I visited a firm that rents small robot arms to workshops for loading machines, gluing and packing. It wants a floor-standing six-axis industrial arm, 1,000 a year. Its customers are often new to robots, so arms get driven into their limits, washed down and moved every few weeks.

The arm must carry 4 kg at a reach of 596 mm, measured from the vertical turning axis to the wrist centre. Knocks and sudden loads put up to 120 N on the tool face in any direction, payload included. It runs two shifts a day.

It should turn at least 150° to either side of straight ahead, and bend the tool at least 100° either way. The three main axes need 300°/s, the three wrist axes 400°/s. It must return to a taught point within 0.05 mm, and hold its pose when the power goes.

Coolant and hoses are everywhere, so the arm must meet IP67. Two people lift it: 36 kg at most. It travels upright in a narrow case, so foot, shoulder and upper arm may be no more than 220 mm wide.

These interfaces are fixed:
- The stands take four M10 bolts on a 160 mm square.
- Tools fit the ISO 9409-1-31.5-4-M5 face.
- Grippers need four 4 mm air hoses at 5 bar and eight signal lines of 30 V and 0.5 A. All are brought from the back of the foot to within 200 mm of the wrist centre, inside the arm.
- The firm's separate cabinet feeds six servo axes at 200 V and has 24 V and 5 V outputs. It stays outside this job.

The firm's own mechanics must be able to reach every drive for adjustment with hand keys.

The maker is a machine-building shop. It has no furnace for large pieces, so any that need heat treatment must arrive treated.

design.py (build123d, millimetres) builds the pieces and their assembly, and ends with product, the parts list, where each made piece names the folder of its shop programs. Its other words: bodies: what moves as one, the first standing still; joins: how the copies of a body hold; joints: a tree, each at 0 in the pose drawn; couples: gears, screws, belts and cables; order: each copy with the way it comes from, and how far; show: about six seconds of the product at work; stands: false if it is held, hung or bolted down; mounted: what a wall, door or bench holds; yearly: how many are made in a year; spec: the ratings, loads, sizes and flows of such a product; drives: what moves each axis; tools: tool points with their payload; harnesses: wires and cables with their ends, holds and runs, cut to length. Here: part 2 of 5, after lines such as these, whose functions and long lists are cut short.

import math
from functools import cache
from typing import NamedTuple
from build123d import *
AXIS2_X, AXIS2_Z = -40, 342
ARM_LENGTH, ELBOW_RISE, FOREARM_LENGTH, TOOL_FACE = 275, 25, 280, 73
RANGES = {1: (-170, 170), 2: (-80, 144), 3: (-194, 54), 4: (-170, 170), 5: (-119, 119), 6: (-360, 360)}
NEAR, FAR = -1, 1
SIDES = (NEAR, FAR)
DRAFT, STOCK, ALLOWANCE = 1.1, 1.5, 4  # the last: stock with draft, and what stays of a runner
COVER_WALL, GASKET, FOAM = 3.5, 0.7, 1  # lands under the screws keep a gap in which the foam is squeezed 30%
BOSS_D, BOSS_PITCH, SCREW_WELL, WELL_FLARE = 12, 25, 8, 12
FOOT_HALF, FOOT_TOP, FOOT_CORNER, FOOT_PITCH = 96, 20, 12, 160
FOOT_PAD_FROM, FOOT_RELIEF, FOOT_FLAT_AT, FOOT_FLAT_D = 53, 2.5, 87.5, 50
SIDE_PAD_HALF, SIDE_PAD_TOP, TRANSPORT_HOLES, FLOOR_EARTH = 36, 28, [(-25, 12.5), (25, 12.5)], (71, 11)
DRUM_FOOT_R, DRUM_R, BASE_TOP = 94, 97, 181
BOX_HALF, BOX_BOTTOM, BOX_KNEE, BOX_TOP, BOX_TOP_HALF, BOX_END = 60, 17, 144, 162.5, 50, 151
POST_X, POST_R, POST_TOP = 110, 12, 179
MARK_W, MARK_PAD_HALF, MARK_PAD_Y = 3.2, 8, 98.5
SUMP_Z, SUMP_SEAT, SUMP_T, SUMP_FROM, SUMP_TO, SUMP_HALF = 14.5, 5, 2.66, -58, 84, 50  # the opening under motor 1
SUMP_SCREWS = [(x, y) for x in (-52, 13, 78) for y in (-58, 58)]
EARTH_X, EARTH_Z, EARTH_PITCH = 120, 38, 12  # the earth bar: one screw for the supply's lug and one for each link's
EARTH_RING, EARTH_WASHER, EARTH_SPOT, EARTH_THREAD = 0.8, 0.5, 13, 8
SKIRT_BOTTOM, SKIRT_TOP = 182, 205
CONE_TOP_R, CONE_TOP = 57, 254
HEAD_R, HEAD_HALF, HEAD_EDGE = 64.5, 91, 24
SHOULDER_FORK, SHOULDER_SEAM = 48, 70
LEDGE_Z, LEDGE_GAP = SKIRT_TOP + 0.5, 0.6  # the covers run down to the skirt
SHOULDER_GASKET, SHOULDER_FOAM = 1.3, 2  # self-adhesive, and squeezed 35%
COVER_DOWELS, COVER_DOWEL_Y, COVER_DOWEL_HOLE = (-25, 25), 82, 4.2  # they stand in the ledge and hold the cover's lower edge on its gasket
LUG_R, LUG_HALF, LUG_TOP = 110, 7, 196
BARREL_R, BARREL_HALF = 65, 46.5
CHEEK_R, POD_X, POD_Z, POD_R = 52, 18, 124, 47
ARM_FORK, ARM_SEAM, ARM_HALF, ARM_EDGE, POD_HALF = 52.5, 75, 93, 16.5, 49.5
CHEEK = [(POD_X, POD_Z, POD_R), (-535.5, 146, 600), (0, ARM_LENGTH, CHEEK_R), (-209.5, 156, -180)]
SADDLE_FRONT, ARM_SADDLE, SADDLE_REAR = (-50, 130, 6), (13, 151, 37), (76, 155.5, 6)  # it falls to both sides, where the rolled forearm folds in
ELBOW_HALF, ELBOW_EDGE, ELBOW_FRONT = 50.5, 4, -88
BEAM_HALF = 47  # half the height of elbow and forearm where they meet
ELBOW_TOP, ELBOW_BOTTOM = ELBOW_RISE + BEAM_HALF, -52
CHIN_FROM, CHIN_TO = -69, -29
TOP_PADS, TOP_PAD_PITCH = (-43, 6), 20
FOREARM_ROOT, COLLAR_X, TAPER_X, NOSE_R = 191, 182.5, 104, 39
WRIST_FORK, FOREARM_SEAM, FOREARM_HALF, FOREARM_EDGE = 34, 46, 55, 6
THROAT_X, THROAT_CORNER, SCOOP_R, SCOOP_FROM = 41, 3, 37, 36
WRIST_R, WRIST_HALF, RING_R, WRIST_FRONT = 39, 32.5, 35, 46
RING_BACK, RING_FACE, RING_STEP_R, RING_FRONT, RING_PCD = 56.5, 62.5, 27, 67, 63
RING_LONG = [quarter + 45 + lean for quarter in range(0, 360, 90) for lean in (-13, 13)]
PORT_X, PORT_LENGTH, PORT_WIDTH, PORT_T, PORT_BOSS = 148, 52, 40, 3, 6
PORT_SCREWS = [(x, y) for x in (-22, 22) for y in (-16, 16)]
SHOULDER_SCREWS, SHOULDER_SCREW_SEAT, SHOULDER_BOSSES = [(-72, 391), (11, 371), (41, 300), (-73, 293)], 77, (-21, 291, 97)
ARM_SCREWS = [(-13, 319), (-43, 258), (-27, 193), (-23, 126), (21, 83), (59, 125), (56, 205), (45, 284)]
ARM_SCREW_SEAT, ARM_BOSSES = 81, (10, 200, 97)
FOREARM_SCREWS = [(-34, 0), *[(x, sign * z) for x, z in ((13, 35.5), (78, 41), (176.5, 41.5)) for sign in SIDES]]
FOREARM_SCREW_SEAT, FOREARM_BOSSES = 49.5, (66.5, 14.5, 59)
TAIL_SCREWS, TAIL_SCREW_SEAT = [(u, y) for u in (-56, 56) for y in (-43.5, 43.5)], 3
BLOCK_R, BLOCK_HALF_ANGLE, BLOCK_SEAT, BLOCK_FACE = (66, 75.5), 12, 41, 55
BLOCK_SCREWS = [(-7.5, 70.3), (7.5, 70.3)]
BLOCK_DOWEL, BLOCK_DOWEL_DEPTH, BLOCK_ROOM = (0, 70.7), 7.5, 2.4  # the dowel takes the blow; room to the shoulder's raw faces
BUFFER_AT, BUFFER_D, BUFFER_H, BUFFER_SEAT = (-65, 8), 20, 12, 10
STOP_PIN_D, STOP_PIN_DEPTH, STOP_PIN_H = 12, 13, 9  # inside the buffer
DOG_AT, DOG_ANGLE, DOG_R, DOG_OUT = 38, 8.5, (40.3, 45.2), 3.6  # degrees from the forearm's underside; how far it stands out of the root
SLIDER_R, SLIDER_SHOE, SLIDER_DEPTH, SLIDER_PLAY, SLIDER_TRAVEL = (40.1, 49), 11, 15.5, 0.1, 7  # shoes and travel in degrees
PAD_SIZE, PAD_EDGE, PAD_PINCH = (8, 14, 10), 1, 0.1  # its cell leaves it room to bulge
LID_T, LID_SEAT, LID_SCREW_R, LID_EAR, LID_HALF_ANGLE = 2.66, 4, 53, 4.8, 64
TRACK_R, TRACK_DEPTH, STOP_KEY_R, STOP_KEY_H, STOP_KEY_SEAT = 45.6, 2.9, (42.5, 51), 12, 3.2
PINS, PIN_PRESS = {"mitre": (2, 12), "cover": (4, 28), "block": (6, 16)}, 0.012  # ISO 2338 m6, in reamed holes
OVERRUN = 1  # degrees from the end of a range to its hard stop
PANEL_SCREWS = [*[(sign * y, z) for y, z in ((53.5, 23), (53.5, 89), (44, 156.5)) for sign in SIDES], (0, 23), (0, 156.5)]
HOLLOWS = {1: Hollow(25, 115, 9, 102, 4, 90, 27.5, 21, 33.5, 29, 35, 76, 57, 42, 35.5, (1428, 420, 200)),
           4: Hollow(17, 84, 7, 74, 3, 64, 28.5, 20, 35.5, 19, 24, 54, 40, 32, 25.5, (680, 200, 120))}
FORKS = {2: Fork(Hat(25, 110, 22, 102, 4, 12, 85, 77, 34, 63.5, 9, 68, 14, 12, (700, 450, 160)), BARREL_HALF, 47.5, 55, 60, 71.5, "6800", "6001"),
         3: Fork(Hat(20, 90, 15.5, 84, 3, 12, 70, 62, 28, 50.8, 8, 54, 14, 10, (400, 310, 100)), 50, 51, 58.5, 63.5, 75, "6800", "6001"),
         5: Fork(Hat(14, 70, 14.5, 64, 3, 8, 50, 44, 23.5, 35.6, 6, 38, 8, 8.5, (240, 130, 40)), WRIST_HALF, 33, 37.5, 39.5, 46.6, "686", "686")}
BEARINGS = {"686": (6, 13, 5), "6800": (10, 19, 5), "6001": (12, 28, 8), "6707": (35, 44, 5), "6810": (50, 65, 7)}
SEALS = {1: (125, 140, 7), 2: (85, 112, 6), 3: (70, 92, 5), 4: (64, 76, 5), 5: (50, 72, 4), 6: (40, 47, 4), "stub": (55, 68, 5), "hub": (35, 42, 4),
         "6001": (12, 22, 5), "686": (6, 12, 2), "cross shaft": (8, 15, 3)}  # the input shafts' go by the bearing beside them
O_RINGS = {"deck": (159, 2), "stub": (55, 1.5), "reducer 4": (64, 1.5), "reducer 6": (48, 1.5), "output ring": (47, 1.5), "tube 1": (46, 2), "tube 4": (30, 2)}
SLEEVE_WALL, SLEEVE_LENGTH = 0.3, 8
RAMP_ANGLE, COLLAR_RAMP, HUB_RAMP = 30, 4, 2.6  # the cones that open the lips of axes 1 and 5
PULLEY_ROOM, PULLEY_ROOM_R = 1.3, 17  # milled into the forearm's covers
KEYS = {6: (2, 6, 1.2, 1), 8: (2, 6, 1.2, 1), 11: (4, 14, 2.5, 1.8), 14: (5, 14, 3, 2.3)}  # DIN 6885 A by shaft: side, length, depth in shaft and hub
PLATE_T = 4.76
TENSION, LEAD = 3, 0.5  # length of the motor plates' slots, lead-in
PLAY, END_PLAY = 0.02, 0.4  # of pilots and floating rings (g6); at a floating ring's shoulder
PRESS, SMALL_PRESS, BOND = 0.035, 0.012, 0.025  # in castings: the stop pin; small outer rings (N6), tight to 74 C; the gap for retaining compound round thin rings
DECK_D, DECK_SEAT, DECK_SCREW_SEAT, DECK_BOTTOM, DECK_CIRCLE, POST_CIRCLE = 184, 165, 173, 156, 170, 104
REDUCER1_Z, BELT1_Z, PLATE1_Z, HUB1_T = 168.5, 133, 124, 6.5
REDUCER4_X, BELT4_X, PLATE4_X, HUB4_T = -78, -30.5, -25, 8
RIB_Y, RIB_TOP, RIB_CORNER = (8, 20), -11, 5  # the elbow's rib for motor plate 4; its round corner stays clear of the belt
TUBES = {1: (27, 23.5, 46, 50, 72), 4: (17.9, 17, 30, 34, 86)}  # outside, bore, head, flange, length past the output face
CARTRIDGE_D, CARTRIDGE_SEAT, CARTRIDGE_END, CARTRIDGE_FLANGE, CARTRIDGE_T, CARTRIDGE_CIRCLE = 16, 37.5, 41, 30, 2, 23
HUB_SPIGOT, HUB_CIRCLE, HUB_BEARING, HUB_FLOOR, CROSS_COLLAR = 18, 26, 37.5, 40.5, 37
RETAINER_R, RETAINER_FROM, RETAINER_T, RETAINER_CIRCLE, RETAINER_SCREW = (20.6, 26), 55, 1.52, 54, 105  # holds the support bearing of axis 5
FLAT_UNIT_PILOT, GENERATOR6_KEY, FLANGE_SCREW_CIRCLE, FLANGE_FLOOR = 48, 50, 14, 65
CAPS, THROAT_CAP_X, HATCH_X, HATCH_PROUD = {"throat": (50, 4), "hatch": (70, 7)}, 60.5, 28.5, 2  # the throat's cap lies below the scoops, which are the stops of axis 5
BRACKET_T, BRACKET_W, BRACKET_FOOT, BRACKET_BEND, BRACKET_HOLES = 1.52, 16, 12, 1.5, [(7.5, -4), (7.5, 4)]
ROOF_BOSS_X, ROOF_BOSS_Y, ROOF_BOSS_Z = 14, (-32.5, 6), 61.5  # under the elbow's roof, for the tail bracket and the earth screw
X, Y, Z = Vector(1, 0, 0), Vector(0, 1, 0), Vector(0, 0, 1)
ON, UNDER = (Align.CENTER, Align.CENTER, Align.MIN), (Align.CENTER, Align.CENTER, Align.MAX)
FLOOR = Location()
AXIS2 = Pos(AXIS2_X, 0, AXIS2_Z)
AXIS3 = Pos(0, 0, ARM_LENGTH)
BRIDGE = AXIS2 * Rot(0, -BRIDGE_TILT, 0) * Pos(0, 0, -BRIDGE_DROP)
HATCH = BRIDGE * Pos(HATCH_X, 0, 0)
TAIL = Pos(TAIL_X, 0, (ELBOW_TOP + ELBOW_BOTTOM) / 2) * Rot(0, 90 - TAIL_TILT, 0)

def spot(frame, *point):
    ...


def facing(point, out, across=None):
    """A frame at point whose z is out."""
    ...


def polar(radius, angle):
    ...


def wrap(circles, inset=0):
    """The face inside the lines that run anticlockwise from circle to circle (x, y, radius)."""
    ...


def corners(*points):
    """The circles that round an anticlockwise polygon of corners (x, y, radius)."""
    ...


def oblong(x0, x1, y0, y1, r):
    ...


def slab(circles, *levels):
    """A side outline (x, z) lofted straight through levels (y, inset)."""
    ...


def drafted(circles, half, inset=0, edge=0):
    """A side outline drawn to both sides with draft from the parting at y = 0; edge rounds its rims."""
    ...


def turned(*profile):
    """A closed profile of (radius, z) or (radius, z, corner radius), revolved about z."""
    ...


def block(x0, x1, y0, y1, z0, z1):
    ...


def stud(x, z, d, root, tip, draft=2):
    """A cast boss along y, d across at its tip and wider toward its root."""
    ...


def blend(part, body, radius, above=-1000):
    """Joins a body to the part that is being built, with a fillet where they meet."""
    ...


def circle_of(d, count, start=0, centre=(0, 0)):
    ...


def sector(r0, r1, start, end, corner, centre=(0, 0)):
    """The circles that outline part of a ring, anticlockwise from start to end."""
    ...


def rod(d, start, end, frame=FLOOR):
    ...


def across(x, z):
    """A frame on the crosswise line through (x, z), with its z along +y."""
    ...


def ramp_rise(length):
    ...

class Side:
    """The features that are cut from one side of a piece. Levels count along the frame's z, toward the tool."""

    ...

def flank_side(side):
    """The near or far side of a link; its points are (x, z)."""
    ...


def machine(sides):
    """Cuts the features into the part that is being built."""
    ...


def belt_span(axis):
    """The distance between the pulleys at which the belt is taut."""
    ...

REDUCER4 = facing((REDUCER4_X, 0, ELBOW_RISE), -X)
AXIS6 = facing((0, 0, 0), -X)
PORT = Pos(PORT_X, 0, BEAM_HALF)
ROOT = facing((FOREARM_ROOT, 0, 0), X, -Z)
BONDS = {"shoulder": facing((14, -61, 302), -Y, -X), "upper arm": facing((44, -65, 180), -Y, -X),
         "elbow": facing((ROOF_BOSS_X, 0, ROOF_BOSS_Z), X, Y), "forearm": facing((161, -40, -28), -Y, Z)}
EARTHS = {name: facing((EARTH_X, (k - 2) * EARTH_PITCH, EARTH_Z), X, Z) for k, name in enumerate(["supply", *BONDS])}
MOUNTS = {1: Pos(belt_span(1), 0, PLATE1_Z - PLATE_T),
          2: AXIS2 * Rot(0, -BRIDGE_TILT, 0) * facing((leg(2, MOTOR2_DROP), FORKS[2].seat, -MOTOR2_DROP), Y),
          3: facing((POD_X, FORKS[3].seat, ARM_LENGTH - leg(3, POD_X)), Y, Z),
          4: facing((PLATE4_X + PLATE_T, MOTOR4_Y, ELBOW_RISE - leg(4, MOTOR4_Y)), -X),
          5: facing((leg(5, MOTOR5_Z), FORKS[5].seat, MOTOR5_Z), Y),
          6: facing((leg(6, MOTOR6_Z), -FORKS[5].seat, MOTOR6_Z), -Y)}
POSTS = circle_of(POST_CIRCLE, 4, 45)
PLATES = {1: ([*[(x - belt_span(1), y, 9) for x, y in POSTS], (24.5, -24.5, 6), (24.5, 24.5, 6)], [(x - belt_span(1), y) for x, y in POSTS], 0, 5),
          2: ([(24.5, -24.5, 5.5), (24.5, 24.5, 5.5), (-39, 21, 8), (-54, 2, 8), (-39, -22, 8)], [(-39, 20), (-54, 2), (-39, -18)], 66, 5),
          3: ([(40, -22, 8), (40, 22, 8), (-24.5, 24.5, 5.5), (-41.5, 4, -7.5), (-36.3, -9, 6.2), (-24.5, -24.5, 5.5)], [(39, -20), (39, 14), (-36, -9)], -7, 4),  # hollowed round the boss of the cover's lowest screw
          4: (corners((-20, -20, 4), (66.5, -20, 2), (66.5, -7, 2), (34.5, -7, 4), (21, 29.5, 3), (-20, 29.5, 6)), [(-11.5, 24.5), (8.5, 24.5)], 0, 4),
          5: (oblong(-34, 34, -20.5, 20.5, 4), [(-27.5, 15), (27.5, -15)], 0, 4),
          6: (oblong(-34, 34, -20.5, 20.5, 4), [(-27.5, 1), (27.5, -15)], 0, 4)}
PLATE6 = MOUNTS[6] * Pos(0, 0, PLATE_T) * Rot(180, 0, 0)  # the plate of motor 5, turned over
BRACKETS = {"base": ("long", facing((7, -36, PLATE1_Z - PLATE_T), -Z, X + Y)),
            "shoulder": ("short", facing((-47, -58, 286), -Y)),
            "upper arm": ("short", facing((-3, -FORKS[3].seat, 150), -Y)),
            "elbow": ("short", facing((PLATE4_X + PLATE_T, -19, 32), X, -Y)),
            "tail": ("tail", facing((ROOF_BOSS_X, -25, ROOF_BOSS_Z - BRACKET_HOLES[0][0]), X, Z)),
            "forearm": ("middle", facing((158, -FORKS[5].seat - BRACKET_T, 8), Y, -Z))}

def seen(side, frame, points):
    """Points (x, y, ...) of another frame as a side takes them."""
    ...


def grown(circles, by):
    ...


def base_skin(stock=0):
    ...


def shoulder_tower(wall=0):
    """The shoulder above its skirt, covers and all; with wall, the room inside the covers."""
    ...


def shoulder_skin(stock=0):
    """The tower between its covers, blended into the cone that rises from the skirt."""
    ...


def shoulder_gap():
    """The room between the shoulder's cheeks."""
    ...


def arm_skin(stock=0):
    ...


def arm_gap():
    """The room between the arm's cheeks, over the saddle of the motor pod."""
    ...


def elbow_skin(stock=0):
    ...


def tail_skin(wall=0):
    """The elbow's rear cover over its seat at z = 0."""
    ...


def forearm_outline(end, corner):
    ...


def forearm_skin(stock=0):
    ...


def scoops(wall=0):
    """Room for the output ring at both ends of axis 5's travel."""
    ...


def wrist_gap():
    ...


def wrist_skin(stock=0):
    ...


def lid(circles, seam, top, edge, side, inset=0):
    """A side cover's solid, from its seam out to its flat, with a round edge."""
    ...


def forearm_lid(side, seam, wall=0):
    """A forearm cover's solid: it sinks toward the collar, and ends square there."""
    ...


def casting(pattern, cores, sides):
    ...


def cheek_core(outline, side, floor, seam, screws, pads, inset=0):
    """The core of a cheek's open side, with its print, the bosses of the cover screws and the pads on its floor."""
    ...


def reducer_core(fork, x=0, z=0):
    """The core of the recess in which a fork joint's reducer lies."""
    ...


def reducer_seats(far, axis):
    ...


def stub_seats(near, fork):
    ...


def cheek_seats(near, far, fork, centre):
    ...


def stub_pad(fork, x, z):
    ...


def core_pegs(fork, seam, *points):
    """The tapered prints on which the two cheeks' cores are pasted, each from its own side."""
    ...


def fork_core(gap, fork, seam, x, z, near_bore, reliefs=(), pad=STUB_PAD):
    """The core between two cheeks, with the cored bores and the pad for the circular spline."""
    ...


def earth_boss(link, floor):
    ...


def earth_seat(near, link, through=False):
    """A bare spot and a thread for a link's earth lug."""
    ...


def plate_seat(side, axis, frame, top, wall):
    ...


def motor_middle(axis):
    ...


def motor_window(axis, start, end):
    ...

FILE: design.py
def base_cores():
    with BuildPart() as core:
        add(turned((0, SUMP_Z), (DRUM_FOOT_R - 7, SUMP_Z, 4), (DRUM_R - 8, 146, 4), (78.5, 154), (78.5, DECK_SEAT + STOCK), (DECK_D / 2 - 2, DECK_SEAT + STOCK),
                   (DECK_D / 2 - 2, BASE_TOP + 20), (0, BASE_TOP + 23)))
        room = [(54, BOX_BOTTOM + 6, 5), (54, BOX_KNEE - 2, 6), (46, BOX_TOP - 6, 5)]
        extrude(Plane.YZ.offset(92) * wrap(corners(*room, *[(-y, z, r) for y, z, r in room[::-1]])), amount=BOX_END - 13 - 92)
        extrude(Plane.YZ.offset(55) * wrap(oblong(-53, 53, BOX_BOTTOM + 7, BOX_KNEE - 2, 6)), amount=40)
        add(drafted(oblong(130, BOX_END + 24, 30, 149, 8), 47))
        add(rod(48, BELT1_Z, DECK_SEAT - 7, Pos(belt_span(1), 0, 0)))  # lets the motor's pulley rise until the deck is out of its seat
        add(slab(oblong(SUMP_FROM, SUMP_TO, -32, 48, 17), (-SUMP_HALF, 14), (14 - SUMP_HALF, 0.4), (0, -0.4), (SUMP_HALF - 14, 0.4), (SUMP_HALF, 14)))
        add([drafted(oblong(EARTH_X - 10, EARTH_X + STOCK, 15, EARTH_Z + 5, 2), len(EARTHS) * EARTH_PITCH / 2, edge=1.5),
             *[slab(oblong(-SIDE_PAD_HALF, SIDE_PAD_HALF, 5, 21, 3), (side * 77, 0), (side * 95, -0.5)) for side in SIDES]], mode=Mode.SUBTRACT)
    return [core.part]


def sump_step():
    return oblong(SUMP_FROM - 4.5, SUMP_TO + 4.5, -SUMP_HALF - 4.5, SUMP_HALF + 4.5, 20)


def sump_outline():
    return oblong(SUMP_FROM - 7.5, SUMP_TO + 7.5, -SUMP_HALF - 12, SUMP_HALF + 12, 12)


@cache
def base_sides():
    under, top, rear = Side("underside", facing((0, 0, 0), -Z), -1), Side("top", FLOOR), Side("rear", facing((0, 0, 0), X, Y))
    near, far = flank_side(NEAR), flank_side(FAR)
    bolts, edge = circle_of(FOOT_PITCH * math.sqrt(2), 4, 45), FOOT_HALF + 3
    under.face("foot", -edge, edge, -edge, edge, 0)
    under.pocket("relief along x", oblong(-edge - 10, edge + 10, -FOOT_PAD_FROM, FOOT_PAD_FROM, 9), 0, -FOOT_RELIEF)
    for sign in SIDES:
        under.pocket("relief at the side", oblong(-FOOT_PAD_FROM, FOOT_PAD_FROM, sign * 76 - 33, sign * 76 + 33, 9), 0, -FOOT_RELIEF)
    under.pocket("floor plate", grown(sump_outline(), 0.5), 0, -SUMP_SEAT)
    under.pocket("bed of the gasket", sump_step(), -SUMP_SEAT, -SUMP_SEAT - GASKET)
    under.tap("floor plate", SUMP_SCREWS, 3, -SUMP_SEAT, -SUMP_SEAT - 6.1)
    under.drill("floor bolts M10", bolts, 11, 0, -FOOT_TOP - 2)
    under.ream("floor dowels", [(-86, -67), (86, 67)], 6, 0, -FOOT_TOP - 2)
    top.face("rim", -edge - 1, edge - 1, -edge - 1, edge, BASE_TOP)
    top.recess("stop post", [(POST_X, 0)], 32, BASE_TOP + 1, POST_TOP)
    top.seat("drive deck", [(0, 0)], DECK_D, BASE_TOP, DECK_SEAT, cored=156)
    top.gland("deck", [(0, 0)], DECK_SEAT, 155)
    top.tap("drive deck", circle_of(DECK_CIRCLE, 8, 22.5), 5, DECK_SEAT, DECK_SEAT - 9.4)
    top.tap("stop screw", [(POST_X, 0)], 8, POST_TOP, POST_TOP - 14)
    top.spot("corners of the foot", circle_of(2 * FOOT_FLAT_AT * math.sqrt(2), 4, 45), FOOT_FLAT_D, FOOT_TOP + 3, FOOT_TOP + 0.5 - STOCK)
    rear.face("panel", -BOX_HALF - 2, BOX_HALF + 2, BOX_BOTTOM - 3, BOX_TOP + 3, BOX_END)
    rear.lands(PANEL_SCREWS, 4, BOX_END)
    rear.tap("panel", PANEL_SCREWS, 4, BOX_END, BOX_END - 8.5)
    lugs = [(seat.position.Y, EARTH_Z) for seat in EARTHS.values()]
    rear.slot("earth lugs", lugs[0], lugs[-1], EARTH_SPOT, EARTH_X + STOCK + 1, EARTH_X)
    rear.tap("earth screws", lugs, 4, EARTH_X, EARTH_X - 10.5, through=True)
    for side in (near, far):
        side.sink("transport brackets", TRANSPORT_HOLES, 9.5, FOOT_HALF)
        side.tap("transport brackets", TRANSPORT_HOLES, 8, FOOT_HALF, FOOT_HALF - 12)
    near.sink("earth", [FLOOR_EARTH], 6, FOOT_HALF)
    near.tap("earth", [FLOOR_EARTH], 5, FOOT_HALF, FOOT_HALF - 8)
    near.slot("zero mark", (0, BASE_TOP - 8), (0, BASE_TOP + 2), MARK_W, MARK_PAD_Y, DRUM_R - 1)
    return [under, top, rear, near, far]


def make_base():
    return casting(base_skin(STOCK), base_cores(), base_sides())


SHOULDER_POCKET = [(-49, 217, 6), (52.5, 217, 6), (-121.5, 224, 180), (AXIS2_X, AXIS2_Z, HEAD_R - 6), (-82, 284, -13), (-170, 228, -115)]


def block_reliefs(wall=0):
    """Where the stop block swings into the near cheek; their ends are the stops of axis 2."""
    past, room = BLOCK_HALF_ANGLE + OVERRUN + wall, BLOCK_ROOM + wall
    return [slab(sector(BLOCK_R[0] - room, BLOCK_R[1] + room, start, end, 2, (AXIS2_X, AXIS2_Z)), (-40, 0), (-BLOCK_FACE - room, 0.4))
            for start, end in ((90 + RANGES[2][0] - past, 55), (205, 90 + RANGES[2][1] + past))]


def shoulder_cores():
    fork, face = FORKS[2], REDUCER1_Z + HOLLOWS[1].face
    floor, (bracket_x, _, bracket_z) = face + HUB1_T + STOCK, BRACKETS["shoulder"][1].position
    knee, tail = spot(BRIDGE, -9, 0, -4.6), spot(BRIDGE, 78, 0, -4.6)
    pads = [*block_reliefs(4), stub_pad(fork, AXIS2_X, AXIS2_Z), stud(bracket_x + 5, bracket_z, 22, -50, -59.5), earth_boss("shoulder", fork.seat)]
    with BuildPart() as room:
        bridge = corners((-57, floor, 5), (60, floor, 5), (60, 240, 90), (tail.X, tail.Z, 3), (knee.X, knee.Z, 8), (-57, 245, 8))
        add(slab(bridge, (-61, 0), (SHOULDER_FORK - 1, 0)))
        add(motor_window(2, -12, 4))
        add(rod(CAPS["hatch"][0] - 4, -8, 1, HATCH))
        with BuildPart():
            add(turned((0, floor), (DRUM_R - 8, floor, 2), (DRUM_R - 8, SKIRT_TOP + 1), (CONE_TOP_R - 2, CONE_TOP - 7), (0, CONE_TOP - 7)))
            add(block(-100, 100, -46, 46, 0, 241), mode=Mode.INTERSECT)
        add(turned((0, 156), (57, 158), (57, SKIRT_BOTTOM - 1), (44, SKIRT_BOTTOM - 1), (44, face - 2.5), (21, face - 2.5), (21, floor + 1), (0, floor + 1)))
        add(core_pegs(fork, SHOULDER_SEAM, motor_middle(2)))
    return [room.part, fork_core(shoulder_gap(), fork, SHOULDER_SEAM, AXIS2_X, AXIS2_Z, SEALS["stub"][0] - 4, block_reliefs()),
            *[cheek_core(SHOULDER_POCKET, side, fork.seat + STOCK, SHOULDER_SEAM, SHOULDER_SCREWS, pads) for side in SIDES]]


def shoulder_blank():
    """The pattern with the collar for the sleeve on which the seal of axis 1 runs."""
    r, low = SEALS[1][0] / 2 + 2, SKIRT_BOTTOM - SLEEVE_LENGTH - COLLAR_RAMP - STOCK
    with BuildPart() as part:
        add([shoulder_skin(STOCK), turned((0, low - 1.5), (r, low), (r, SKIRT_BOTTOM), (0, SKIRT_BOTTOM))])
    return part.part


@cache
def shoulder_sides():
    unit, fork, axis = HOLLOWS[1], FORKS[2], [(0, 0)]
    face, (_, _, head, flange, _) = REDUCER1_Z + unit.face, TUBES[1]
    under, near, far, hatch = Side("underside", facing((0, 0, 0), -Z), -1), flank_side(NEAR), flank_side(FAR), Side("hatch", HATCH)
    collar, tip = SEALS[1][0] - 2 * SLEEVE_WALL + 0.09, SLEEVE_LENGTH + COLLAR_RAMP - SKIRT_BOTTOM
    under.face("collar", -67, 67, -67, 67, tip)
    under.recess("skirt and collar", axis, 2 * LUG_R + 6, tip + ALLOWANCE, -SKIRT_BOTTOM, island=collar)
    under.ramp("lead-in of the seal", axis, collar, tip, tip - COLLAR_RAMP)
    under.recess("room for the reducer's flange", axis, unit.flange_d + 2, tip, -SKIRT_BOTTOM - 1, cored=86)
    under.recess("room for the reducer", axis, unit.body + 2, -SKIRT_BOTTOM - 1, 0.7 - face, cored=40)
    under.recess("output face", axis, unit.output_d + 0.1, 0.7 - face, -face, cored=40)
    under.recess("flange of the cable tube", axis, flange + 0.2, -face, -face - 3, cored=40)
    under.seat("head of the cable tube", axis, head, -face - 3, -face - HUB1_T - 2, cored=40, through=True)
    under.back("seat of the output screws", axis, unit.output_circle + 10, -face - HUB1_T, head)
    under.drill("output screws", circle_of(unit.output_circle, 12), 4.5, -face, -face - HUB1_T)
    under.ream("dowels of the covers", [(x, side * COVER_DOWEL_Y) for side in SIDES for x in COVER_DOWELS], PINS["cover"][0], -SKIRT_BOTTOM, -LEDGE_Z - STOCK - 1)
    for side in (near, far):
        side.pocket("ledge", oblong(-82, 82, LEDGE_Z, SKIRT_TOP + 19, 9), DRUM_R + 1, SHOULDER_SEAM)
        side.pocket("seat of the cover", grown(SHOULDER_POCKET, 11)[2:4] + [(-60, 222, 12), (60, 222, 9.6)], SHOULDER_SEAM + 2, SHOULDER_SEAM)
        side.tap("cover", SHOULDER_SCREWS, 3, SHOULDER_SEAM, SHOULDER_SEAM - 6.5)
    cheek_seats(near, far, fork, (AXIS2_X, AXIS2_Z))
    plate_seat(far, 2, MOUNTS[2], SHOULDER_SEAM, SHOULDER_FORK - 1)
    foot = BRACKETS["shoulder"][1]
    near.recess("cable bracket", seen(near, foot, [(5, 0)]), 25, 60, -foot.position.Y)
    near.tap("cable bracket", seen(near, foot, BRACKET_HOLES), 3, -foot.position.Y, -foot.position.Y - 5.5)
    earth_seat(near, "shoulder")
    near.slot("zero mark of axis 1", (0, SKIRT_BOTTOM - 2), (0, SKIRT_BOTTOM + 8), MARK_W, MARK_PAD_Y, DRUM_R - 1)
    hatch.recess("face of the hatch", axis, CAPS["hatch"][0] + 3, 1.5, -0.2, cored=CAPS["hatch"][0] - 4)
    hatch.seat("sealing cap", axis, CAPS["hatch"][0], -0.2, -6, cored=CAPS["hatch"][0] - 4, through=True)  # the way to the screws of reducer 1
    front = Side("front", AXIS2 * facing((0, 0, 0), -X))
    front.slot("zero mark of axis 2", (0, 2 - SHOULDER_FORK), (0, -SHOULDER_FORK - 3), MARK_W, HEAD_R + 0.2, HEAD_R - 1.8)
    return [under, near, far, hatch, front]


def make_shoulder():
    return casting(shoulder_blank(), shoulder_cores(), shoulder_sides())


def buffer_reliefs(wall=0):
    """Where the elbow's buffer swings into the near cheek; their ends are the stops of axis 3."""
    r, home = math.hypot(*BUFFER_AT), math.degrees(math.atan2(BUFFER_AT[1], BUFFER_AT[0]))
    past = math.degrees(math.asin(BUFFER_D / 2 / r)) + OVERRUN + wall
    return [slab(sector(CHEEK_R + 1 - wall, r + 13 + wall, start, end, 8, (0, ARM_LENGTH)), (-45, 0), (-67 - wall, 0.5))
            for start, end in ((home + RANGES[3][0] - past, 25), (home, home + RANGES[3][1] + past))]


def arm_blank():
    """The pattern with the pad of the stop block."""
    with BuildPart() as part:
        add([arm_skin(STOCK), slab(sector(BLOCK_R[0] - 8, BLOCK_R[1] - 0.3, 88.5 - BLOCK_HALF_ANGLE, 91.5 + BLOCK_HALF_ANGLE, 5), (-33, -0.4), (-BLOCK_SEAT - STOCK, 0))])
    return part.part


def arm_cores():
    lower, upper, (x, z, r) = FORKS[2], FORKS[3], ARM_SADDLE
    wall = lower.pad - lower.hat.length - 10
    pads = [*buffer_reliefs(3.5), stub_pad(upper, 0, ARM_LENGTH), earth_boss("upper arm", upper.seat)]
    with BuildPart() as room:
        add(drafted([(POD_X, POD_Z, POD_R - 5), (x, z, r - 5.5)], POD_HALF, edge=3))
        add(slab([(POD_X, POD_Z, POD_R - 11), (POD_X + 28, 132, 7), (POD_X - 28, 132, 7)], (-40, 0), (-64, 0)))
        add(motor_window(3, -12, 4))
        add(drafted(corners((-46, 20, 5), (52, 20, 5), (57, 112, 5), (-23, 112, 5), (-30, 60, 60)), 31, edge=3))
        add(facing((POD_X, -25, 70), Vector(0, -1, 2).normalized()) * block(-22, 22, -3, 12, 0, 44))  # eases the harness into the pod
        add([rod(lower.hat.d + 12, wall, 40, across(0, 0)), slab([(*p, 3.5) for p in BLOCK_SCREWS], (-33, -3), (-29, 0))], mode=Mode.SUBTRACT)
        add(across(0, 0) * turned((0, -62), (30, -62), (30.5, -lower.face - STOCK), (30.5, -30.5), (38, -30.5), (39, -40.5, 3), (BARREL_R - 6, -40.5, 3), (BARREL_R - 6, wall, 3), (0, wall)))
        add(core_pegs(upper, ARM_SEAM, motor_middle(3)))
    return [room.part, fork_core(arm_gap(), upper, ARM_SEAM, 0, ARM_LENGTH, SEALS["stub"][0] - 4, buffer_reliefs()),
            *[cheek_core(CHEEK, side, upper.seat + STOCK, ARM_SEAM, ARM_SCREWS, pads, 4.5) for side in SIDES], reducer_core(lower)]


@cache
def arm_sides():
    near, far = flank_side(NEAR), flank_side(FAR)
    for side in (near, far):
        side.face("seat of the cover", -56, 70, POD_Z - POD_R - 3, ARM_LENGTH + CHEEK_R + 3, ARM_SEAM)
        side.recess("end of the barrel", [(0, 0)], 2 * BARREL_R + 4, BARREL_HALF + 2, BARREL_HALF, cored=58 if side is near else 102)
        side.tap("cover", ARM_SCREWS, 3, ARM_SEAM, ARM_SEAM - 7)
    stub_seats(near, FORKS[2])
    reducer_seats(far, 2)
    cheek_seats(near, far, FORKS[3], (0, ARM_LENGTH))
    plate_seat(far, 3, MOUNTS[3], ARM_SEAM, POD_HALF)
    near.pocket("stop block", sector(BLOCK_R[0] - 0.6, BLOCK_R[1] + 0.6, 87 - BLOCK_HALF_ANGLE, 93 + BLOCK_HALF_ANGLE, 4.2), BARREL_HALF, BLOCK_SEAT)
    near.tap("stop block", BLOCK_SCREWS, 4, BLOCK_SEAT, BLOCK_SEAT - 7.6)
    near.ream("dowel of the stop block", [BLOCK_DOWEL], PINS["block"][0], BLOCK_SEAT, BLOCK_SEAT - BLOCK_DOWEL_DEPTH, through=False)
    foot = BRACKETS["upper arm"][1]
    near.recess("cable bracket", seen(near, foot, [(5, 0)]), 23, FORKS[3].seat + 3, FORKS[3].seat)
    near.tap("cable bracket", seen(near, foot, BRACKET_HOLES), 3, FORKS[3].seat, POD_HALF, through=True)
    earth_seat(near, "upper arm")
    near.slot("zero mark of axis 2", (-BARREL_R - 3, 0), (0.6 - BARREL_R, 0), MARK_W, BARREL_HALF, BARREL_HALF - 4.5)
    top = Side("top", AXIS3)
    top.slot("zero mark of axis 3", (0, 2 - ARM_FORK), (0, -ARM_FORK - 8), MARK_W, CHEEK_R + 0.6, CHEEK_R - 1.2)
    return [near, far, top]


def make_upper_arm():
    return casting(arm_blank(), arm_cores(), arm_sides())


def elbow_blank():
    with BuildPart() as part:
        add(elbow_skin(STOCK))
        for x in TOP_PADS:
            pad = [(x, -TOP_PAD_PITCH / 2, 6), (x + 0.3, 0, 6), (x, TOP_PAD_PITCH / 2, 6), (x - 0.3, 0, 6)]
            extrude(Plane.XY.offset(ELBOW_TOP - 1) * wrap(pad), amount=4)
    return part.part


def elbow_cores():
    fork, unit = FORKS[3], HOLLOWS[4]
    wall, (inner, outer) = fork.pad - fork.hat.length - 4.5, RIB_Y
    with BuildPart() as room:
        add(drafted(corners((-66, -18.5, 3), (CHIN_TO + 1.5, ELBOW_BOTTOM + 4.4, 20), (90, ELBOW_BOTTOM + 4.4, 4), (68, ELBOW_TOP - 4.4, 4), (-66, ELBOW_TOP - 4.4, 3)), ELBOW_HALF - 4.5, edge=2.5))
        add([rod(fork.hat.d + 10, wall, 60, across(0, 0)), rod(77, -34, -60, across(0, 0)), rod(STOP_PIN_D + 10, STOP_PIN_DEPTH + 3.5 - fork.face, -60, across(*BUFFER_AT)),
             *[block(x - 6, x + 6, -16, 16, ELBOW_TOP - 10, 80) for x in TOP_PADS],
             block(ROOF_BOSS_X - 11, ROOF_BOSS_X + STOCK, *ROOF_BOSS_Y, ROOF_BOSS_Z - 4.5, 80),
             *[TAIL * Pos(u + math.copysign(5, u), y + math.copysign(5, y), 0) * block(-10, 10, -10, 10, -13, 40) for u, y in TAIL_SCREWS],
             *[rod(9.4, PLATE_T - 1, 10, MOUNTS[4] * Pos(*p)) for p in PLATES[4][1]]], mode=Mode.SUBTRACT)
        rib = corners((inner, -60, 1), (outer, -60, 1), (outer, RIB_TOP, 1), (inner, RIB_TOP, RIB_CORNER))
        extrude(Plane.YZ.offset(-60) * wrap(rib), amount=60 + PLATE4_X - 1.5, mode=Mode.SUBTRACT)
        r = unit.body / 2
        add(REDUCER4 * turned((0, -54.5), (19.5, -54.5), (19.5, -unit.depth - 1), (r + 1, -unit.depth - 1), (r + 1, -11), (r - 2, -11), (r - 2, STOCK),
                              (unit.flange_d / 2 - 1, STOCK), (unit.flange_d / 2 - 1, 28), (0, 29.5)))
        add(across(0, 0) * turned((0, -66), (30, -66), (30.5, -fork.face), (30.5, -30), (0, -30)))
    return [room.part, reducer_core(fork)]


CHIN = Pos((CHIN_FROM + CHIN_TO) / 2, 0, (ELBOW_RISE - BEAM_HALF + ELBOW_BOTTOM) / 2) * facing((0, 0, 0), Vector(ELBOW_BOTTOM - ELBOW_RISE + BEAM_HALF, 0, CHIN_FROM - CHIN_TO).normalized(), Y)
CHIN_PORTS = [(-34, -8), (-2, -8)]

STOP_KEY_HALF_ANGLE = 180 - RANGES[4][1] - OVERRUN - DOG_ANGLE / 2


def stop_key_circle(r, play=0):
    """The circle between the key's flanks, which are radial like the dog's."""
    return (*polar(r, -DOG_AT), r * math.sin(math.radians(STOP_KEY_HALF_ANGLE)) + play)


def stop_key_screw():
    return polar(STOP_KEY_R[1], -DOG_AT)


@cache
def elbow_sides():
    fork, unit, centre = FORKS[3], HOLLOWS[4], [(0, 0)]
    near, far, front, rear, top, chin = flank_side(NEAR), flank_side(FAR), Side("front", REDUCER4), Side("rear", TAIL), Side("top", FLOOR), Side("chin", CHIN)
    for side in (near, far):
        side.recess("face under the cheek", centre, 128, ELBOW_HALF + 0.5, fork.face, cored=58 if side is near else 82)
    stub_seats(near, fork)
    reducer_seats(far, 3)
    near.recess("buffer", [BUFFER_AT], BUFFER_D + 1, ELBOW_HALF + 0.5, fork.face)
    near.seat("stop pin", [BUFFER_AT], STOP_PIN_D, fork.face, fork.face - STOP_PIN_DEPTH)
    near.slot("zero mark of axis 3", (0, 53), (0, 60), MARK_W, fork.face, fork.face - 1.5)
    near.slot("zero mark of axis 4", (ELBOW_FRONT - 4, ELBOW_RISE), (ELBOW_FRONT + 5.5, ELBOW_RISE), MARK_W, ELBOW_HALF, ELBOW_HALF - 2)
    mouth = REDUCER4_X - ELBOW_FRONT
    front.face("front", -52, 52, -54, 54, mouth)
    front.recess("room for the reducer's flange", centre, unit.flange_d + 0.6, mouth, 0, cored=unit.body - 6)
    front.recess("track of the dog", centre, 2 * TRACK_R, mouth, mouth - TRACK_DEPTH, cored=unit.body)
    front.pocket("stop key", [stop_key_circle(r, PLAY) for r in STOP_KEY_R], mouth, mouth - STOP_KEY_H)
    front.tap("stop key", [stop_key_screw()], 3, mouth - STOP_KEY_H, mouth - STOP_KEY_H - 6)
    front.seat("reducer", centre, unit.body, front.gland("reducer 4", centre, 0, unit.body - 4), -11.5, cored=unit.body - 4, through=True)
    front.tap("reducer", circle_of(unit.circle, 12), unit.screw, 0, -7.8)
    rear.face("seat of the cover", -68, 68, -54, 54, 0)
    rear.tap("cover", TAIL_SCREWS, 3, 0, -8)
    top.face("pads", TOP_PADS[0] - 9, TOP_PADS[1] + 9, -19, 19, ELBOW_TOP + 2)
    top.tap("brackets", [(x, sign * TOP_PAD_PITCH / 2) for x in TOP_PADS for sign in SIDES], 4, ELBOW_TOP + 2, ELBOW_TOP - 5)
    inside, bosses = (Side("inside", MOUNTS[4] * Rot(180, 0, 0), -1) for _ in range(2))
    inside.spot("motor plate", PLATES[4][1], 10, 1 - PLATE_T + 0.5, -PLATE_T)
    bosses.tap("motor plate", PLATES[4][1], 4, -PLATE_T, -PLATE_T - 8.4)
    roof, level = facing((ROOF_BOSS_X, 0, ROOF_BOSS_Z), X, Y), ROOF_BOSS_X - PLATE4_X - PLATE_T
    inside.slot("boss under the roof", *seen(inside, roof, [(y, 0) for y in ROOF_BOSS_Y]), 11, level + STOCK + 0.5, level)
    bosses.tap("cable bracket", seen(bosses, BRACKETS["tail"][1], BRACKET_HOLES), 3, level, level - 5.5)
    bosses.tap("earth screw", seen(bosses, BONDS["elbow"], [(0, 0)]), 4, level, level - EARTH_THREAD)
    chin.tap("ports for the belt gauge and the leak test", CHIN_PORTS, 5, 1.2, -5, through=True)
    return [near, far, front, rear, top, inside, bosses, chin]


def make_elbow():
    return casting(elbow_blank(), elbow_cores(), elbow_sides())


def port_window():
    return oblong(-PORT_LENGTH / 2 + 3.5, PORT_LENGTH / 2 - 5, -11, 11, 5)


def retainer_screws():
    return [polar(RETAINER_CIRCLE / 2, sign * RETAINER_SCREW) for sign in SIDES]


SLIDER_END = DOG_AT + DOG_ANGLE / 2


def shoes(inner, outer, length, corner):
    """The outlines of the slider's two wide ends."""
    return sector(inner, outer, -SLIDER_END, length - SLIDER_END, corner), sector(inner, outer, SLIDER_END - length, SLIDER_END, corner)


def slider_pocket():
    """It guides the shoes where the root's corners are thick, clears the neck between them, and runs on straight round each pad."""
    inner, outer, r = SLIDER_R[0] - SLIDER_PLAY, SLIDER_R[1] + SLIDER_PLAY, 2.5
    first, last = shoes(inner, outer, SLIDER_SHOE + SLIDER_TRAVEL + 2, r)
    cell = [Vector(x, PAD_SIZE[1] - 2 * PAD_PINCH - r).rotate(Axis.Z, SLIDER_END) for x in (SLIDER_R[0] + PAD_SIZE[0] - PAD_EDGE, SLIDER_R[0] + PAD_EDGE)]
    return [*[(p.X, -p.Y, r) for p in cell[::-1]], *first[2:4], (0, 0, TRACK_R), *last[1:3], *[(p.X, p.Y, r) for p in cell], (0, 0, -inner)]


def lid_screws():
    return [polar(LID_SCREW_R, sign * SLIDER_END) for sign in SIDES]


def lid_outline():
    ends, ears = sector(SLIDER_R[0] + 0.1, SLIDER_R[1] + 2, -LID_HALF_ANGLE, LID_HALF_ANGLE, 2.3), [(*p, LID_EAR) for p in lid_screws()]
    return [*ends[:2], ears[0], (0, 0, TRACK_R - 0.1), ears[1], *ends[3:]]


def forearm_cores():
    fork, face = FORKS[5], FOREARM_LENGTH + REDUCER4_X - HOLLOWS[4].face
    root, inner, boss = face - HUB4_T - 1, fork.seat - 5, -HUB_BEARING - BEARINGS["6707"][2] - STOCK
    pads = [*scoops(3.6), rod(BEARINGS["6707"][1] + 8, -33, boss, across(0, 0)), *[rod(9, -33, boss, across(*p)) for p in retainer_screws()], earth_boss("forearm", fork.seat)]
    with BuildPart() as room:
        add(drafted(corners((THROAT_CAP_X + 2, -39, 4), (TAPER_X, 4.4 - BEAM_HALF, 40), (root - 0.8, 4.4 - BEAM_HALF, 4), (root - 0.8, BEAM_HALF - 6, 4),
                            (TAPER_X, BEAM_HALF - 6, 40), (THROAT_CAP_X + 2, 38, 4)), inner, edge=3))
        add(scoops(3.6), mode=Mode.SUBTRACT)
        add([motor_window(5, -2 * fork.seat - 3, 3), motor_window(6, -2 * fork.seat - 3, 3), slab(oblong(119, 170, 6, 38, 2.5), (-41, 0), (41, 0))])
        add([rod(8, -9, 0, PORT * Pos(*p)) for p in PORT_SCREWS], mode=Mode.SUBTRACT)
        r = HOLLOWS[4].body / 2 - 1
        add(facing((0, 0, 0), X) * turned((0, root - 3), (13, root - 3), (13, face + 2), (r, face + 2), (r, FOREARM_ROOT + 18), (0, FOREARM_ROOT + 19)))
        add(rod(CAPS["throat"][0] - 4, THROAT_X - 2, THROAT_CAP_X + 4, facing((0, 0, 0), X)))
        add(core_pegs(fork, FOREARM_SEAM, motor_middle(5)))
    return [room.part, fork_core(wrist_gap(), fork, FOREARM_SEAM + 4, 0, 0, SEALS["hub"][1] - 4, pad=BEARINGS["6707"][2] + 1),
            *[cheek_core(forearm_outline(root + 3.8, 10), side, fork.seat + STOCK, FOREARM_SEAM, FOREARM_SCREWS, pads, 3.8) for side in SIDES]]


@cache
def forearm_sides():
    fork, unit, centre = FORKS[5], HOLLOWS[4], [(0, 0)]
    face, (_, _, head, flange, _), (_, seal_d, seal_w) = FOREARM_LENGTH + REDUCER4_X - unit.face, TUBES[4], SEALS[4]
    near, far, root, throat, top = flank_side(NEAR), flank_side(FAR), Side("root", facing((0, 0, 0), X)), Side("throat", facing((0, 0, 0), -X)), Side("top", PORT)
    for side in (near, far):
        side.pocket("seat of the cover", oblong(-50, COLLAR_X, -58, 58, 9), ELBOW_HALF + 0.5, FOREARM_SEAM)
        side.tap("cover", FOREARM_SCREWS, 3, FOREARM_SEAM, FOREARM_SEAM - 5.5)
    cheek_seats(None, far, fork, (0, 0))
    plate_seat(far, 5, MOUNTS[5], FOREARM_SEAM, fork.seat - 5)
    plate_seat(near, 6, PLATE6, FOREARM_SEAM, fork.seat - 5)
    (_, bearing_d, bearing_w), bore = BEARINGS["6707"], SEALS["hub"][1]
    near.recess("top of the bearing boss", centre, bearing_d + 10, FOREARM_SEAM - 1, HUB_BEARING + bearing_w, cored=bore - 4)
    near.recess("ears of the retainer", retainer_screws(), 12, FOREARM_SEAM - 1, HUB_BEARING + bearing_w)
    near.tap("retainer", retainer_screws(), 3, HUB_BEARING + bearing_w, HUB_BEARING - 0.3)
    near.seat("support bearing", centre, bearing_d + BOND, HUB_BEARING + bearing_w, HUB_BEARING, cored=bore - 4)
    near.seat("lip seal", centre, bore, HUB_BEARING, WRIST_FORK - 1, cored=bore - 4, through=True)
    foot = BRACKETS["forearm"][1]
    near.recess("cable bracket", seen(near, foot, [(5, 0)]), 23, fork.seat + 3, fork.seat)
    near.tap("cable bracket", seen(near, foot, BRACKET_HOLES), 3, fork.seat, fork.seat - 5, through=True)
    earth_seat(near, "forearm", through=True)
    near.slot("zero mark of axis 4", (FOREARM_ROOT - 4, 0), (FOREARM_ROOT + 4, 0), MARK_W, ELBOW_HALF, ELBOW_HALF - 2)
    root.face("root", -52, 52, -54, 54, FOREARM_ROOT)
    root.seat("lip seal", centre, seal_d, FOREARM_ROOT, FOREARM_ROOT - seal_w, cored=unit.body - 2)
    root.recess("room for the reducer", centre, unit.body + 2, FOREARM_ROOT - seal_w, face + 0.7, cored=24)
    root.recess("output face", centre, unit.output_d + 0.1, face + 0.7, face, cored=24)
    root.recess("flange of the cable tube", centre, flange + 0.2, face, face - 3, cored=24)
    root.seat("head of the cable tube", centre, head, face - 3, face - HUB4_T - 2.5, cored=24, through=True)
    root.back("seat of the output screws", centre, unit.output_circle + 8, face - HUB4_T, head)
    root.drill("output screws", circle_of(unit.output_circle, 12), 3.4, face, face - HUB4_T)
    root.pocket("lid of the stop", seen(root, ROOT, grown(lid_outline(), 0.2)), FOREARM_ROOT, FOREARM_ROOT - LID_SEAT)
    root.pocket("slider and pads", seen(root, ROOT, slider_pocket()), FOREARM_ROOT - LID_SEAT, FOREARM_ROOT - SLIDER_DEPTH)
    root.tap("lid of the stop", seen(root, ROOT, lid_screws()), 3, FOREARM_ROOT - LID_SEAT, FOREARM_ROOT - LID_SEAT - 6.2)
    throat.seat("sealing cap", centre, CAPS["throat"][0], -THROAT_X + 1, -THROAT_CAP_X, cored=CAPS["throat"][0] - 4, lead=False)
    top.pocket("seat of the port plate", oblong(-PORT_LENGTH / 2 - 1, PORT_LENGTH / 2 + 1, -PORT_WIDTH / 2 - 1, PORT_WIDTH / 2 + 1, 5), ALLOWANCE + 1, 0)
    top.pocket("bed of the gasket", grown(port_window(), 3.4), 0, -GASKET)
    top.pocket("window", grown(port_window(), 0.5), 0, -7.5)
    top.tap("port plate", PORT_SCREWS, 3, 0, -5.8)
    top.slot("zero mark of axis 5", (-PORT_X, 2 - WRIST_FORK), (-PORT_X, -WRIST_FORK - 2.5), MARK_W, NOSE_R + 0.6 - BEAM_HALF, NOSE_R - 1.2 - BEAM_HALF)
    return [near, far, root, throat, top]


def make_forearm():
    return casting(forearm_skin(STOCK), forearm_cores(), forearm_sides())


@cache
def wrist_sides():
    near, far, front, top, centre = flank_side(NEAR), flank_side(FAR), Side("front", AXIS6), Side("top", FLOOR), [(0, 0)]
    for side in (near, far):
        side.face("side", -52, 42, -42, 42, WRIST_HALF)
    reducer_seats(far, 5)
    near.seat("hub", centre, HUB_SPIGOT, WRIST_HALF, 2)
    near.tap("hub", circle_of(HUB_CIRCLE, 4, 45), 3, WRIST_HALF, WRIST_HALF - 8)
    front.face("front", -37, 37, -37, 37, WRIST_FRONT)
    front.seat("reducer", centre, FLAT_UNIT_PILOT, front.gland("reducer 6", centre, WRIST_FRONT), CARTRIDGE_END)
    front.recess("flange of the cartridge", centre, CARTRIDGE_FLANGE + 1, CARTRIDGE_END, CARTRIDGE_SEAT)
    front.seat("cartridge", centre, CARTRIDGE_D, CARTRIDGE_SEAT, 2)
    front.tap("cartridge", circle_of(CARTRIDGE_CIRCLE, 2), 3, CARTRIDGE_SEAT, CARTRIDGE_SEAT - 4.8)
    front.tap("output ring", [polar(RING_PCD / 2, angle) for angle in RING_LONG], 3, WRIST_FRONT, WRIST_FRONT - 9.5)
    top.drill("zeroing gauge", [(-32, -7), (-32, 7)], 2, 37, 34, through=False)
    near.slot("zero mark of axis 5", (0, WRIST_R + 3), (0, WRIST_R - 0.8), MARK_W, WRIST_HALF, WRIST_HALF - 4.5)
    return [near, far, front, top]


def make_wrist():
    return casting(wrist_skin(STOCK), [reducer_core(FORKS[5])], wrist_sides())


# ---- Covers: shells cut from the skin
def boss_pair(bosses):
    return [(bosses[0] + sign * BOSS_PITCH / 2, bosses[1]) for sign in SIDES]


def shell(outside, room, side, seam, screws, bosses, backing):
    """A side cover's pattern and core, with bosses for its screws and, on the near side, for brackets."""
    with BuildPart() as hollow:
        add(room)
        add([stud(x, z, SCREW_WELL + 3.5, side * (bosses[2] + 2), side * (seam - 5)) for x, z in screws], mode=Mode.SUBTRACT)
        if side == NEAR and backing:
            add([stud(x, z, 10, -bosses[2], backing - bosses[2]) for x, z in boss_pair(bosses)], mode=Mode.SUBTRACT)
    with BuildPart() as part:
        add(outside)
        if side == NEAR:
            blend(part, [stud(x, z, BOSS_D - 0.6, 10 - bosses[2], -bosses[2], 4) for x, z in boss_pair(bosses)], 1.2)
    return part.part, [hollow.part]


def screw_wells(side, outline, screws, top, seat):
    """Each well widens as it runs out to the cover's edge."""
    edge = wrap(outline, -2).outer_wire()
    for screw in screws:
        out = edge.closest_points(Vector(screw))[0] - screw
        for sign in SIDES:
            side.slot("screw well", screw, tuple(out.rotate(Axis.Z, sign * WELL_FLARE) + screw)[:2], SCREW_WELL, top, seat)


def cover_sides(side, seam, outline, screws, seat, bosses, thread, depth, gap=GASKET):
    outer, inner = flank_side(side), flank_side(-side)
    outer.name, inner.name = "outside", "rim"
    box = wrap(outline, -3).bounding_box()
    inner.face("rim", box.min.X, box.max.X + ALLOWANCE, box.min.Y, box.max.Y + ALLOWANCE, -seam)
    inner.lands(screws, 3, -seam, gap)
    inner.drill("screws", screws, 3.4, -seam, -seat - 1)
    screw_wells(outer, outline, screws, bosses[2] - 2, seat)
    if side == NEAR:
        outer.tap("brackets", boss_pair(bosses), thread, bosses[2], bosses[2] - depth)
    return [inner, outer]


def shoulder_cover_mould(side):
    rim, edge = SHOULDER_SEAM - STOCK, LEDGE_Z + LEDGE_GAP
    outside, room = (shoulder_tower(wall) & slab(oblong(-130, 100, low, 430, 3), (side * (rim - bool(wall)), 0), (side * 100, 0.6)) for wall, low in ((0, edge - STOCK - 0.6), (COVER_WALL, edge + COVER_WALL)))
    room &= slab(SHOULDER_POCKET, (side * (rim - 2), -0.6), (side * 100, 0.2))  # so the rim covers the gasket all round
    room -= [stud(x, edge + 1.5, 13, side * 100, side * (rim - 3)) for x in COVER_DOWELS]  # they keep the dowels' holes blind
    return shell(outside, room, side, SHOULDER_SEAM, SHOULDER_SCREWS, SHOULDER_BOSSES, 11)


def shoulder_cover_sides(side):
    """The dowels' holes have their play on the outer side, so the gasket pushes the lower edge no further out than the lands hold the top."""
    under, edge, (d, length) = Side("lower edge", facing((0, 0, 0), -Z), -1), LEDGE_Z + LEDGE_GAP, PINS["cover"]
    under.face("lower edge", -68, 68, side * COVER_DOWEL_Y - 18, side * COVER_DOWEL_Y + 18, -edge)
    under.drill("dowels", [(x, side * (COVER_DOWEL_Y + (COVER_DOWEL_HOLE - d) / 2 - PIN_PRESS)) for x in COVER_DOWELS], COVER_DOWEL_HOLE, -edge, -SKIRT_BOTTOM - length - 0.8, through=False)
    return [*cover_sides(side, SHOULDER_SEAM, grown(SHOULDER_POCKET, 6), SHOULDER_SCREWS, SHOULDER_SCREW_SEAT, SHOULDER_BOSSES, 4, 7, SHOULDER_GASKET), under]


def make_shoulder_cover(side):
    return casting(*shoulder_cover_mould(side), shoulder_cover_sides(side))


def arm_cover_mould(side):
    rim = ARM_SEAM - STOCK
    outside, room = (lid(CHEEK, rim - bool(wall), ARM_HALF - wall, ARM_EDGE - wall, side, wall) for wall in (0, COVER_WALL))
    return shell(outside, room, side, ARM_SEAM, ARM_SCREWS, ARM_BOSSES, 11)


def arm_cover_sides(side):
    return cover_sides(side, ARM_SEAM, CHEEK, ARM_SCREWS, ARM_SCREW_SEAT, ARM_BOSSES, 4, 7)


def make_arm_cover(side):
    return casting(*arm_cover_mould(side), arm_cover_sides(side))


def forearm_cover_mould(side):
    rim = FOREARM_SEAM - STOCK
    return shell(forearm_lid(side, rim), forearm_lid(side, rim - 1, COVER_WALL), side, FOREARM_SEAM, FOREARM_SCREWS, FOREARM_BOSSES, 0)


def forearm_cover_sides(side):
    inner, outer = cover_sides(side, FOREARM_SEAM, forearm_outline(COLLAR_X + 2, 1), FOREARM_SCREWS, FOREARM_SCREW_SEAT, FOREARM_BOSSES, 3, 4)
    (x, _, z), floor = MOUNTS[5 if side == FAR else 6].position, FORKS[5].belt + pulley_length(3) / 2 + PULLEY_ROOM
    for end, height in FOREARM_SCREWS[-2:]:  # the last two wells open over the cover's corners
        outer.slot("corner well", (end, height), (COLLAR_X, height), SCREW_WELL, FOREARM_HALF, FOREARM_SCREW_SEAT)
    inner.pocket("room for belt and pulleys", [(0, 0, PULLEY_ROOM_R), (x, z, PULLEY_ROOM_R)], 2 - floor, -floor)
    return [inner, outer]


def make_forearm_cover(side):
    return casting(*forearm_cover_mould(side), forearm_cover_sides(side))


def elbow_cover_mould():
    with BuildPart() as room:
        add(tail_skin(COVER_WALL))
        with Locations(*[(u, y, -4) for u, y in TAIL_SCREWS]):
            Cone(6, 7, 24, align=ON, mode=Mode.SUBTRACT)
    with BuildPart() as part:
        add(tail_skin())
        split(bisect_by=Plane.XY.offset(-STOCK))
    return part.part, [room.part]


def elbow_cover_sides():
    inner, outer = Side("rim", facing((0, 0, 0), -Z), -1), Side("outside", FLOOR)
    inner.face("rim", -67, 70, -53, 56, 0)
    inner.lands(TAIL_SCREWS, 3, 0)
    inner.drill("screws", TAIL_SCREWS, 3.4, 0, -TAIL_SCREW_SEAT - 1)
    screw_wells(outer, oblong(-63, 63, -ELBOW_HALF, ELBOW_HALF, 10), TAIL_SCREWS, 14, TAIL_SCREW_SEAT)
    return [inner, outer]


def make_elbow_cover():
    return casting(*elbow_cover_mould(), elbow_cover_sides())


class Round(NamedTuple):
    """Steps (diameter, from, to) along z, outside and inside, and the features that the mill adds."""
    outside: list
    inside: list = []
    sides: list = []
    edge: float = 0.3
    flares: tuple = (0, 0)  # radii of the bore's two mouths
    ramp: float = 0  # length of the cone that leads on to the last outer step
    groove: tuple = ()  # for a circlip in the bore


def half_section(piece):
    start, end = piece.outside[0][1], piece.outside[-1][2]
    points = [(d / 2, z) for d, a, b in piece.outside for z in (a, b)] + [(d / 2, z) for d, a, b in (piece.inside or [(0, start, end)])[::-1] for z in (b, a)]
    mouths = {points[-1]: piece.flares[0], points[2 * len(piece.outside)]: piece.flares[1]}
    if piece.ramp:
        (d, z, _), k = piece.outside[-1], 2 * len(piece.outside) - 2
        points[k:k + 1] = [(d / 2 - ramp_rise(piece.ramp), z), (d / 2, z + piece.ramp)]
    with BuildSketch() as sketch:
        Polygon(*points, align=None)
        for before, p, after in zip(points[-1:] + points, points, points[1:] + points[:1]):
            corner, a, b = sketch.vertices().sort_by_distance((*p, 0))[0], Vector(p) - before, Vector(after) - p
            if mouths.get(p):
                fillet(corner, mouths[p])
            elif p[0] and a.cross(b).Z > 0 and not a.dot(b) and min(a.length, b.length) > 2.5 * piece.edge:
                chamfer(corner, piece.edge)
    return sketch.face()


def round_part(piece):
    with BuildPart() as part:
        revolve(Plane.XZ * half_section(piece), Axis.Z)
        if piece.groove:
            add(rod(*piece.groove), mode=Mode.SUBTRACT)
        machine(piece.sides)
    return part.part


def keyways(*places, pin=None):
    """Closed keyways (shaft diameter, middle), and the cross hole for a gear's pin."""
    side = Side("keyways", facing((0, 0, 0), X))
    for d, z in places:
        width, length, depth, _ = KEYS[d]
        side.slot("keyway", *[(z + sign * (length - width) / 2, 0) for sign in SIDES], width, d / 2 + 0.2, d / 2 - depth)
    if pin:
        side.ream("pin of the gear", [(pin, 0)], PINS["mitre"][0], 3.2, -3.5)
    return [side]


def drive_deck():
    unit, (_, seal_d, seal_w), top = HOLLOWS[1], SEALS[1], Side("top", FLOOR)
    top.tap("reducer", circle_of(unit.circle, 12), unit.screw, REDUCER1_Z, DECK_BOTTOM, through=True)
    top.tap("motor posts", POSTS, 5, REDUCER1_Z, DECK_BOTTOM, through=True)
    top.spot("screw heads", circle_of(DECK_CIRCLE, 8, 22.5), 10, BASE_TOP, DECK_SCREW_SEAT)
    top.drill("screws to the base", circle_of(DECK_CIRCLE, 8, 22.5), 5.5, DECK_SCREW_SEAT, DECK_SEAT)
    return Round([(124, DECK_BOTTOM, DECK_SEAT - 2.5), (O_RINGS["deck"][0], DECK_SEAT - 2.5, DECK_SEAT), (DECK_D - 0.1, DECK_SEAT, BASE_TOP)],
                 [(unit.body, DECK_BOTTOM, REDUCER1_Z), (seal_d - 8, REDUCER1_Z, BASE_TOP - seal_w), (seal_d, BASE_TOP - seal_w, BASE_TOP)], [top], LEAD)


def make_drive_deck():
    return round_part(drive_deck())


def motor_post():
    return Round([(11, PLATE1_Z, DECK_BOTTOM)], [(5.5, PLATE1_Z, DECK_BOTTOM)])


def make_motor_post():
    return round_part(motor_post())


def belt_level(axis):
    """How far a hollow unit's belt runs from the end of its input shaft."""
    return (REDUCER1_Z - BELT1_Z if axis == 1 else BELT4_X - REDUCER4_X) - HOLLOWS[axis].end
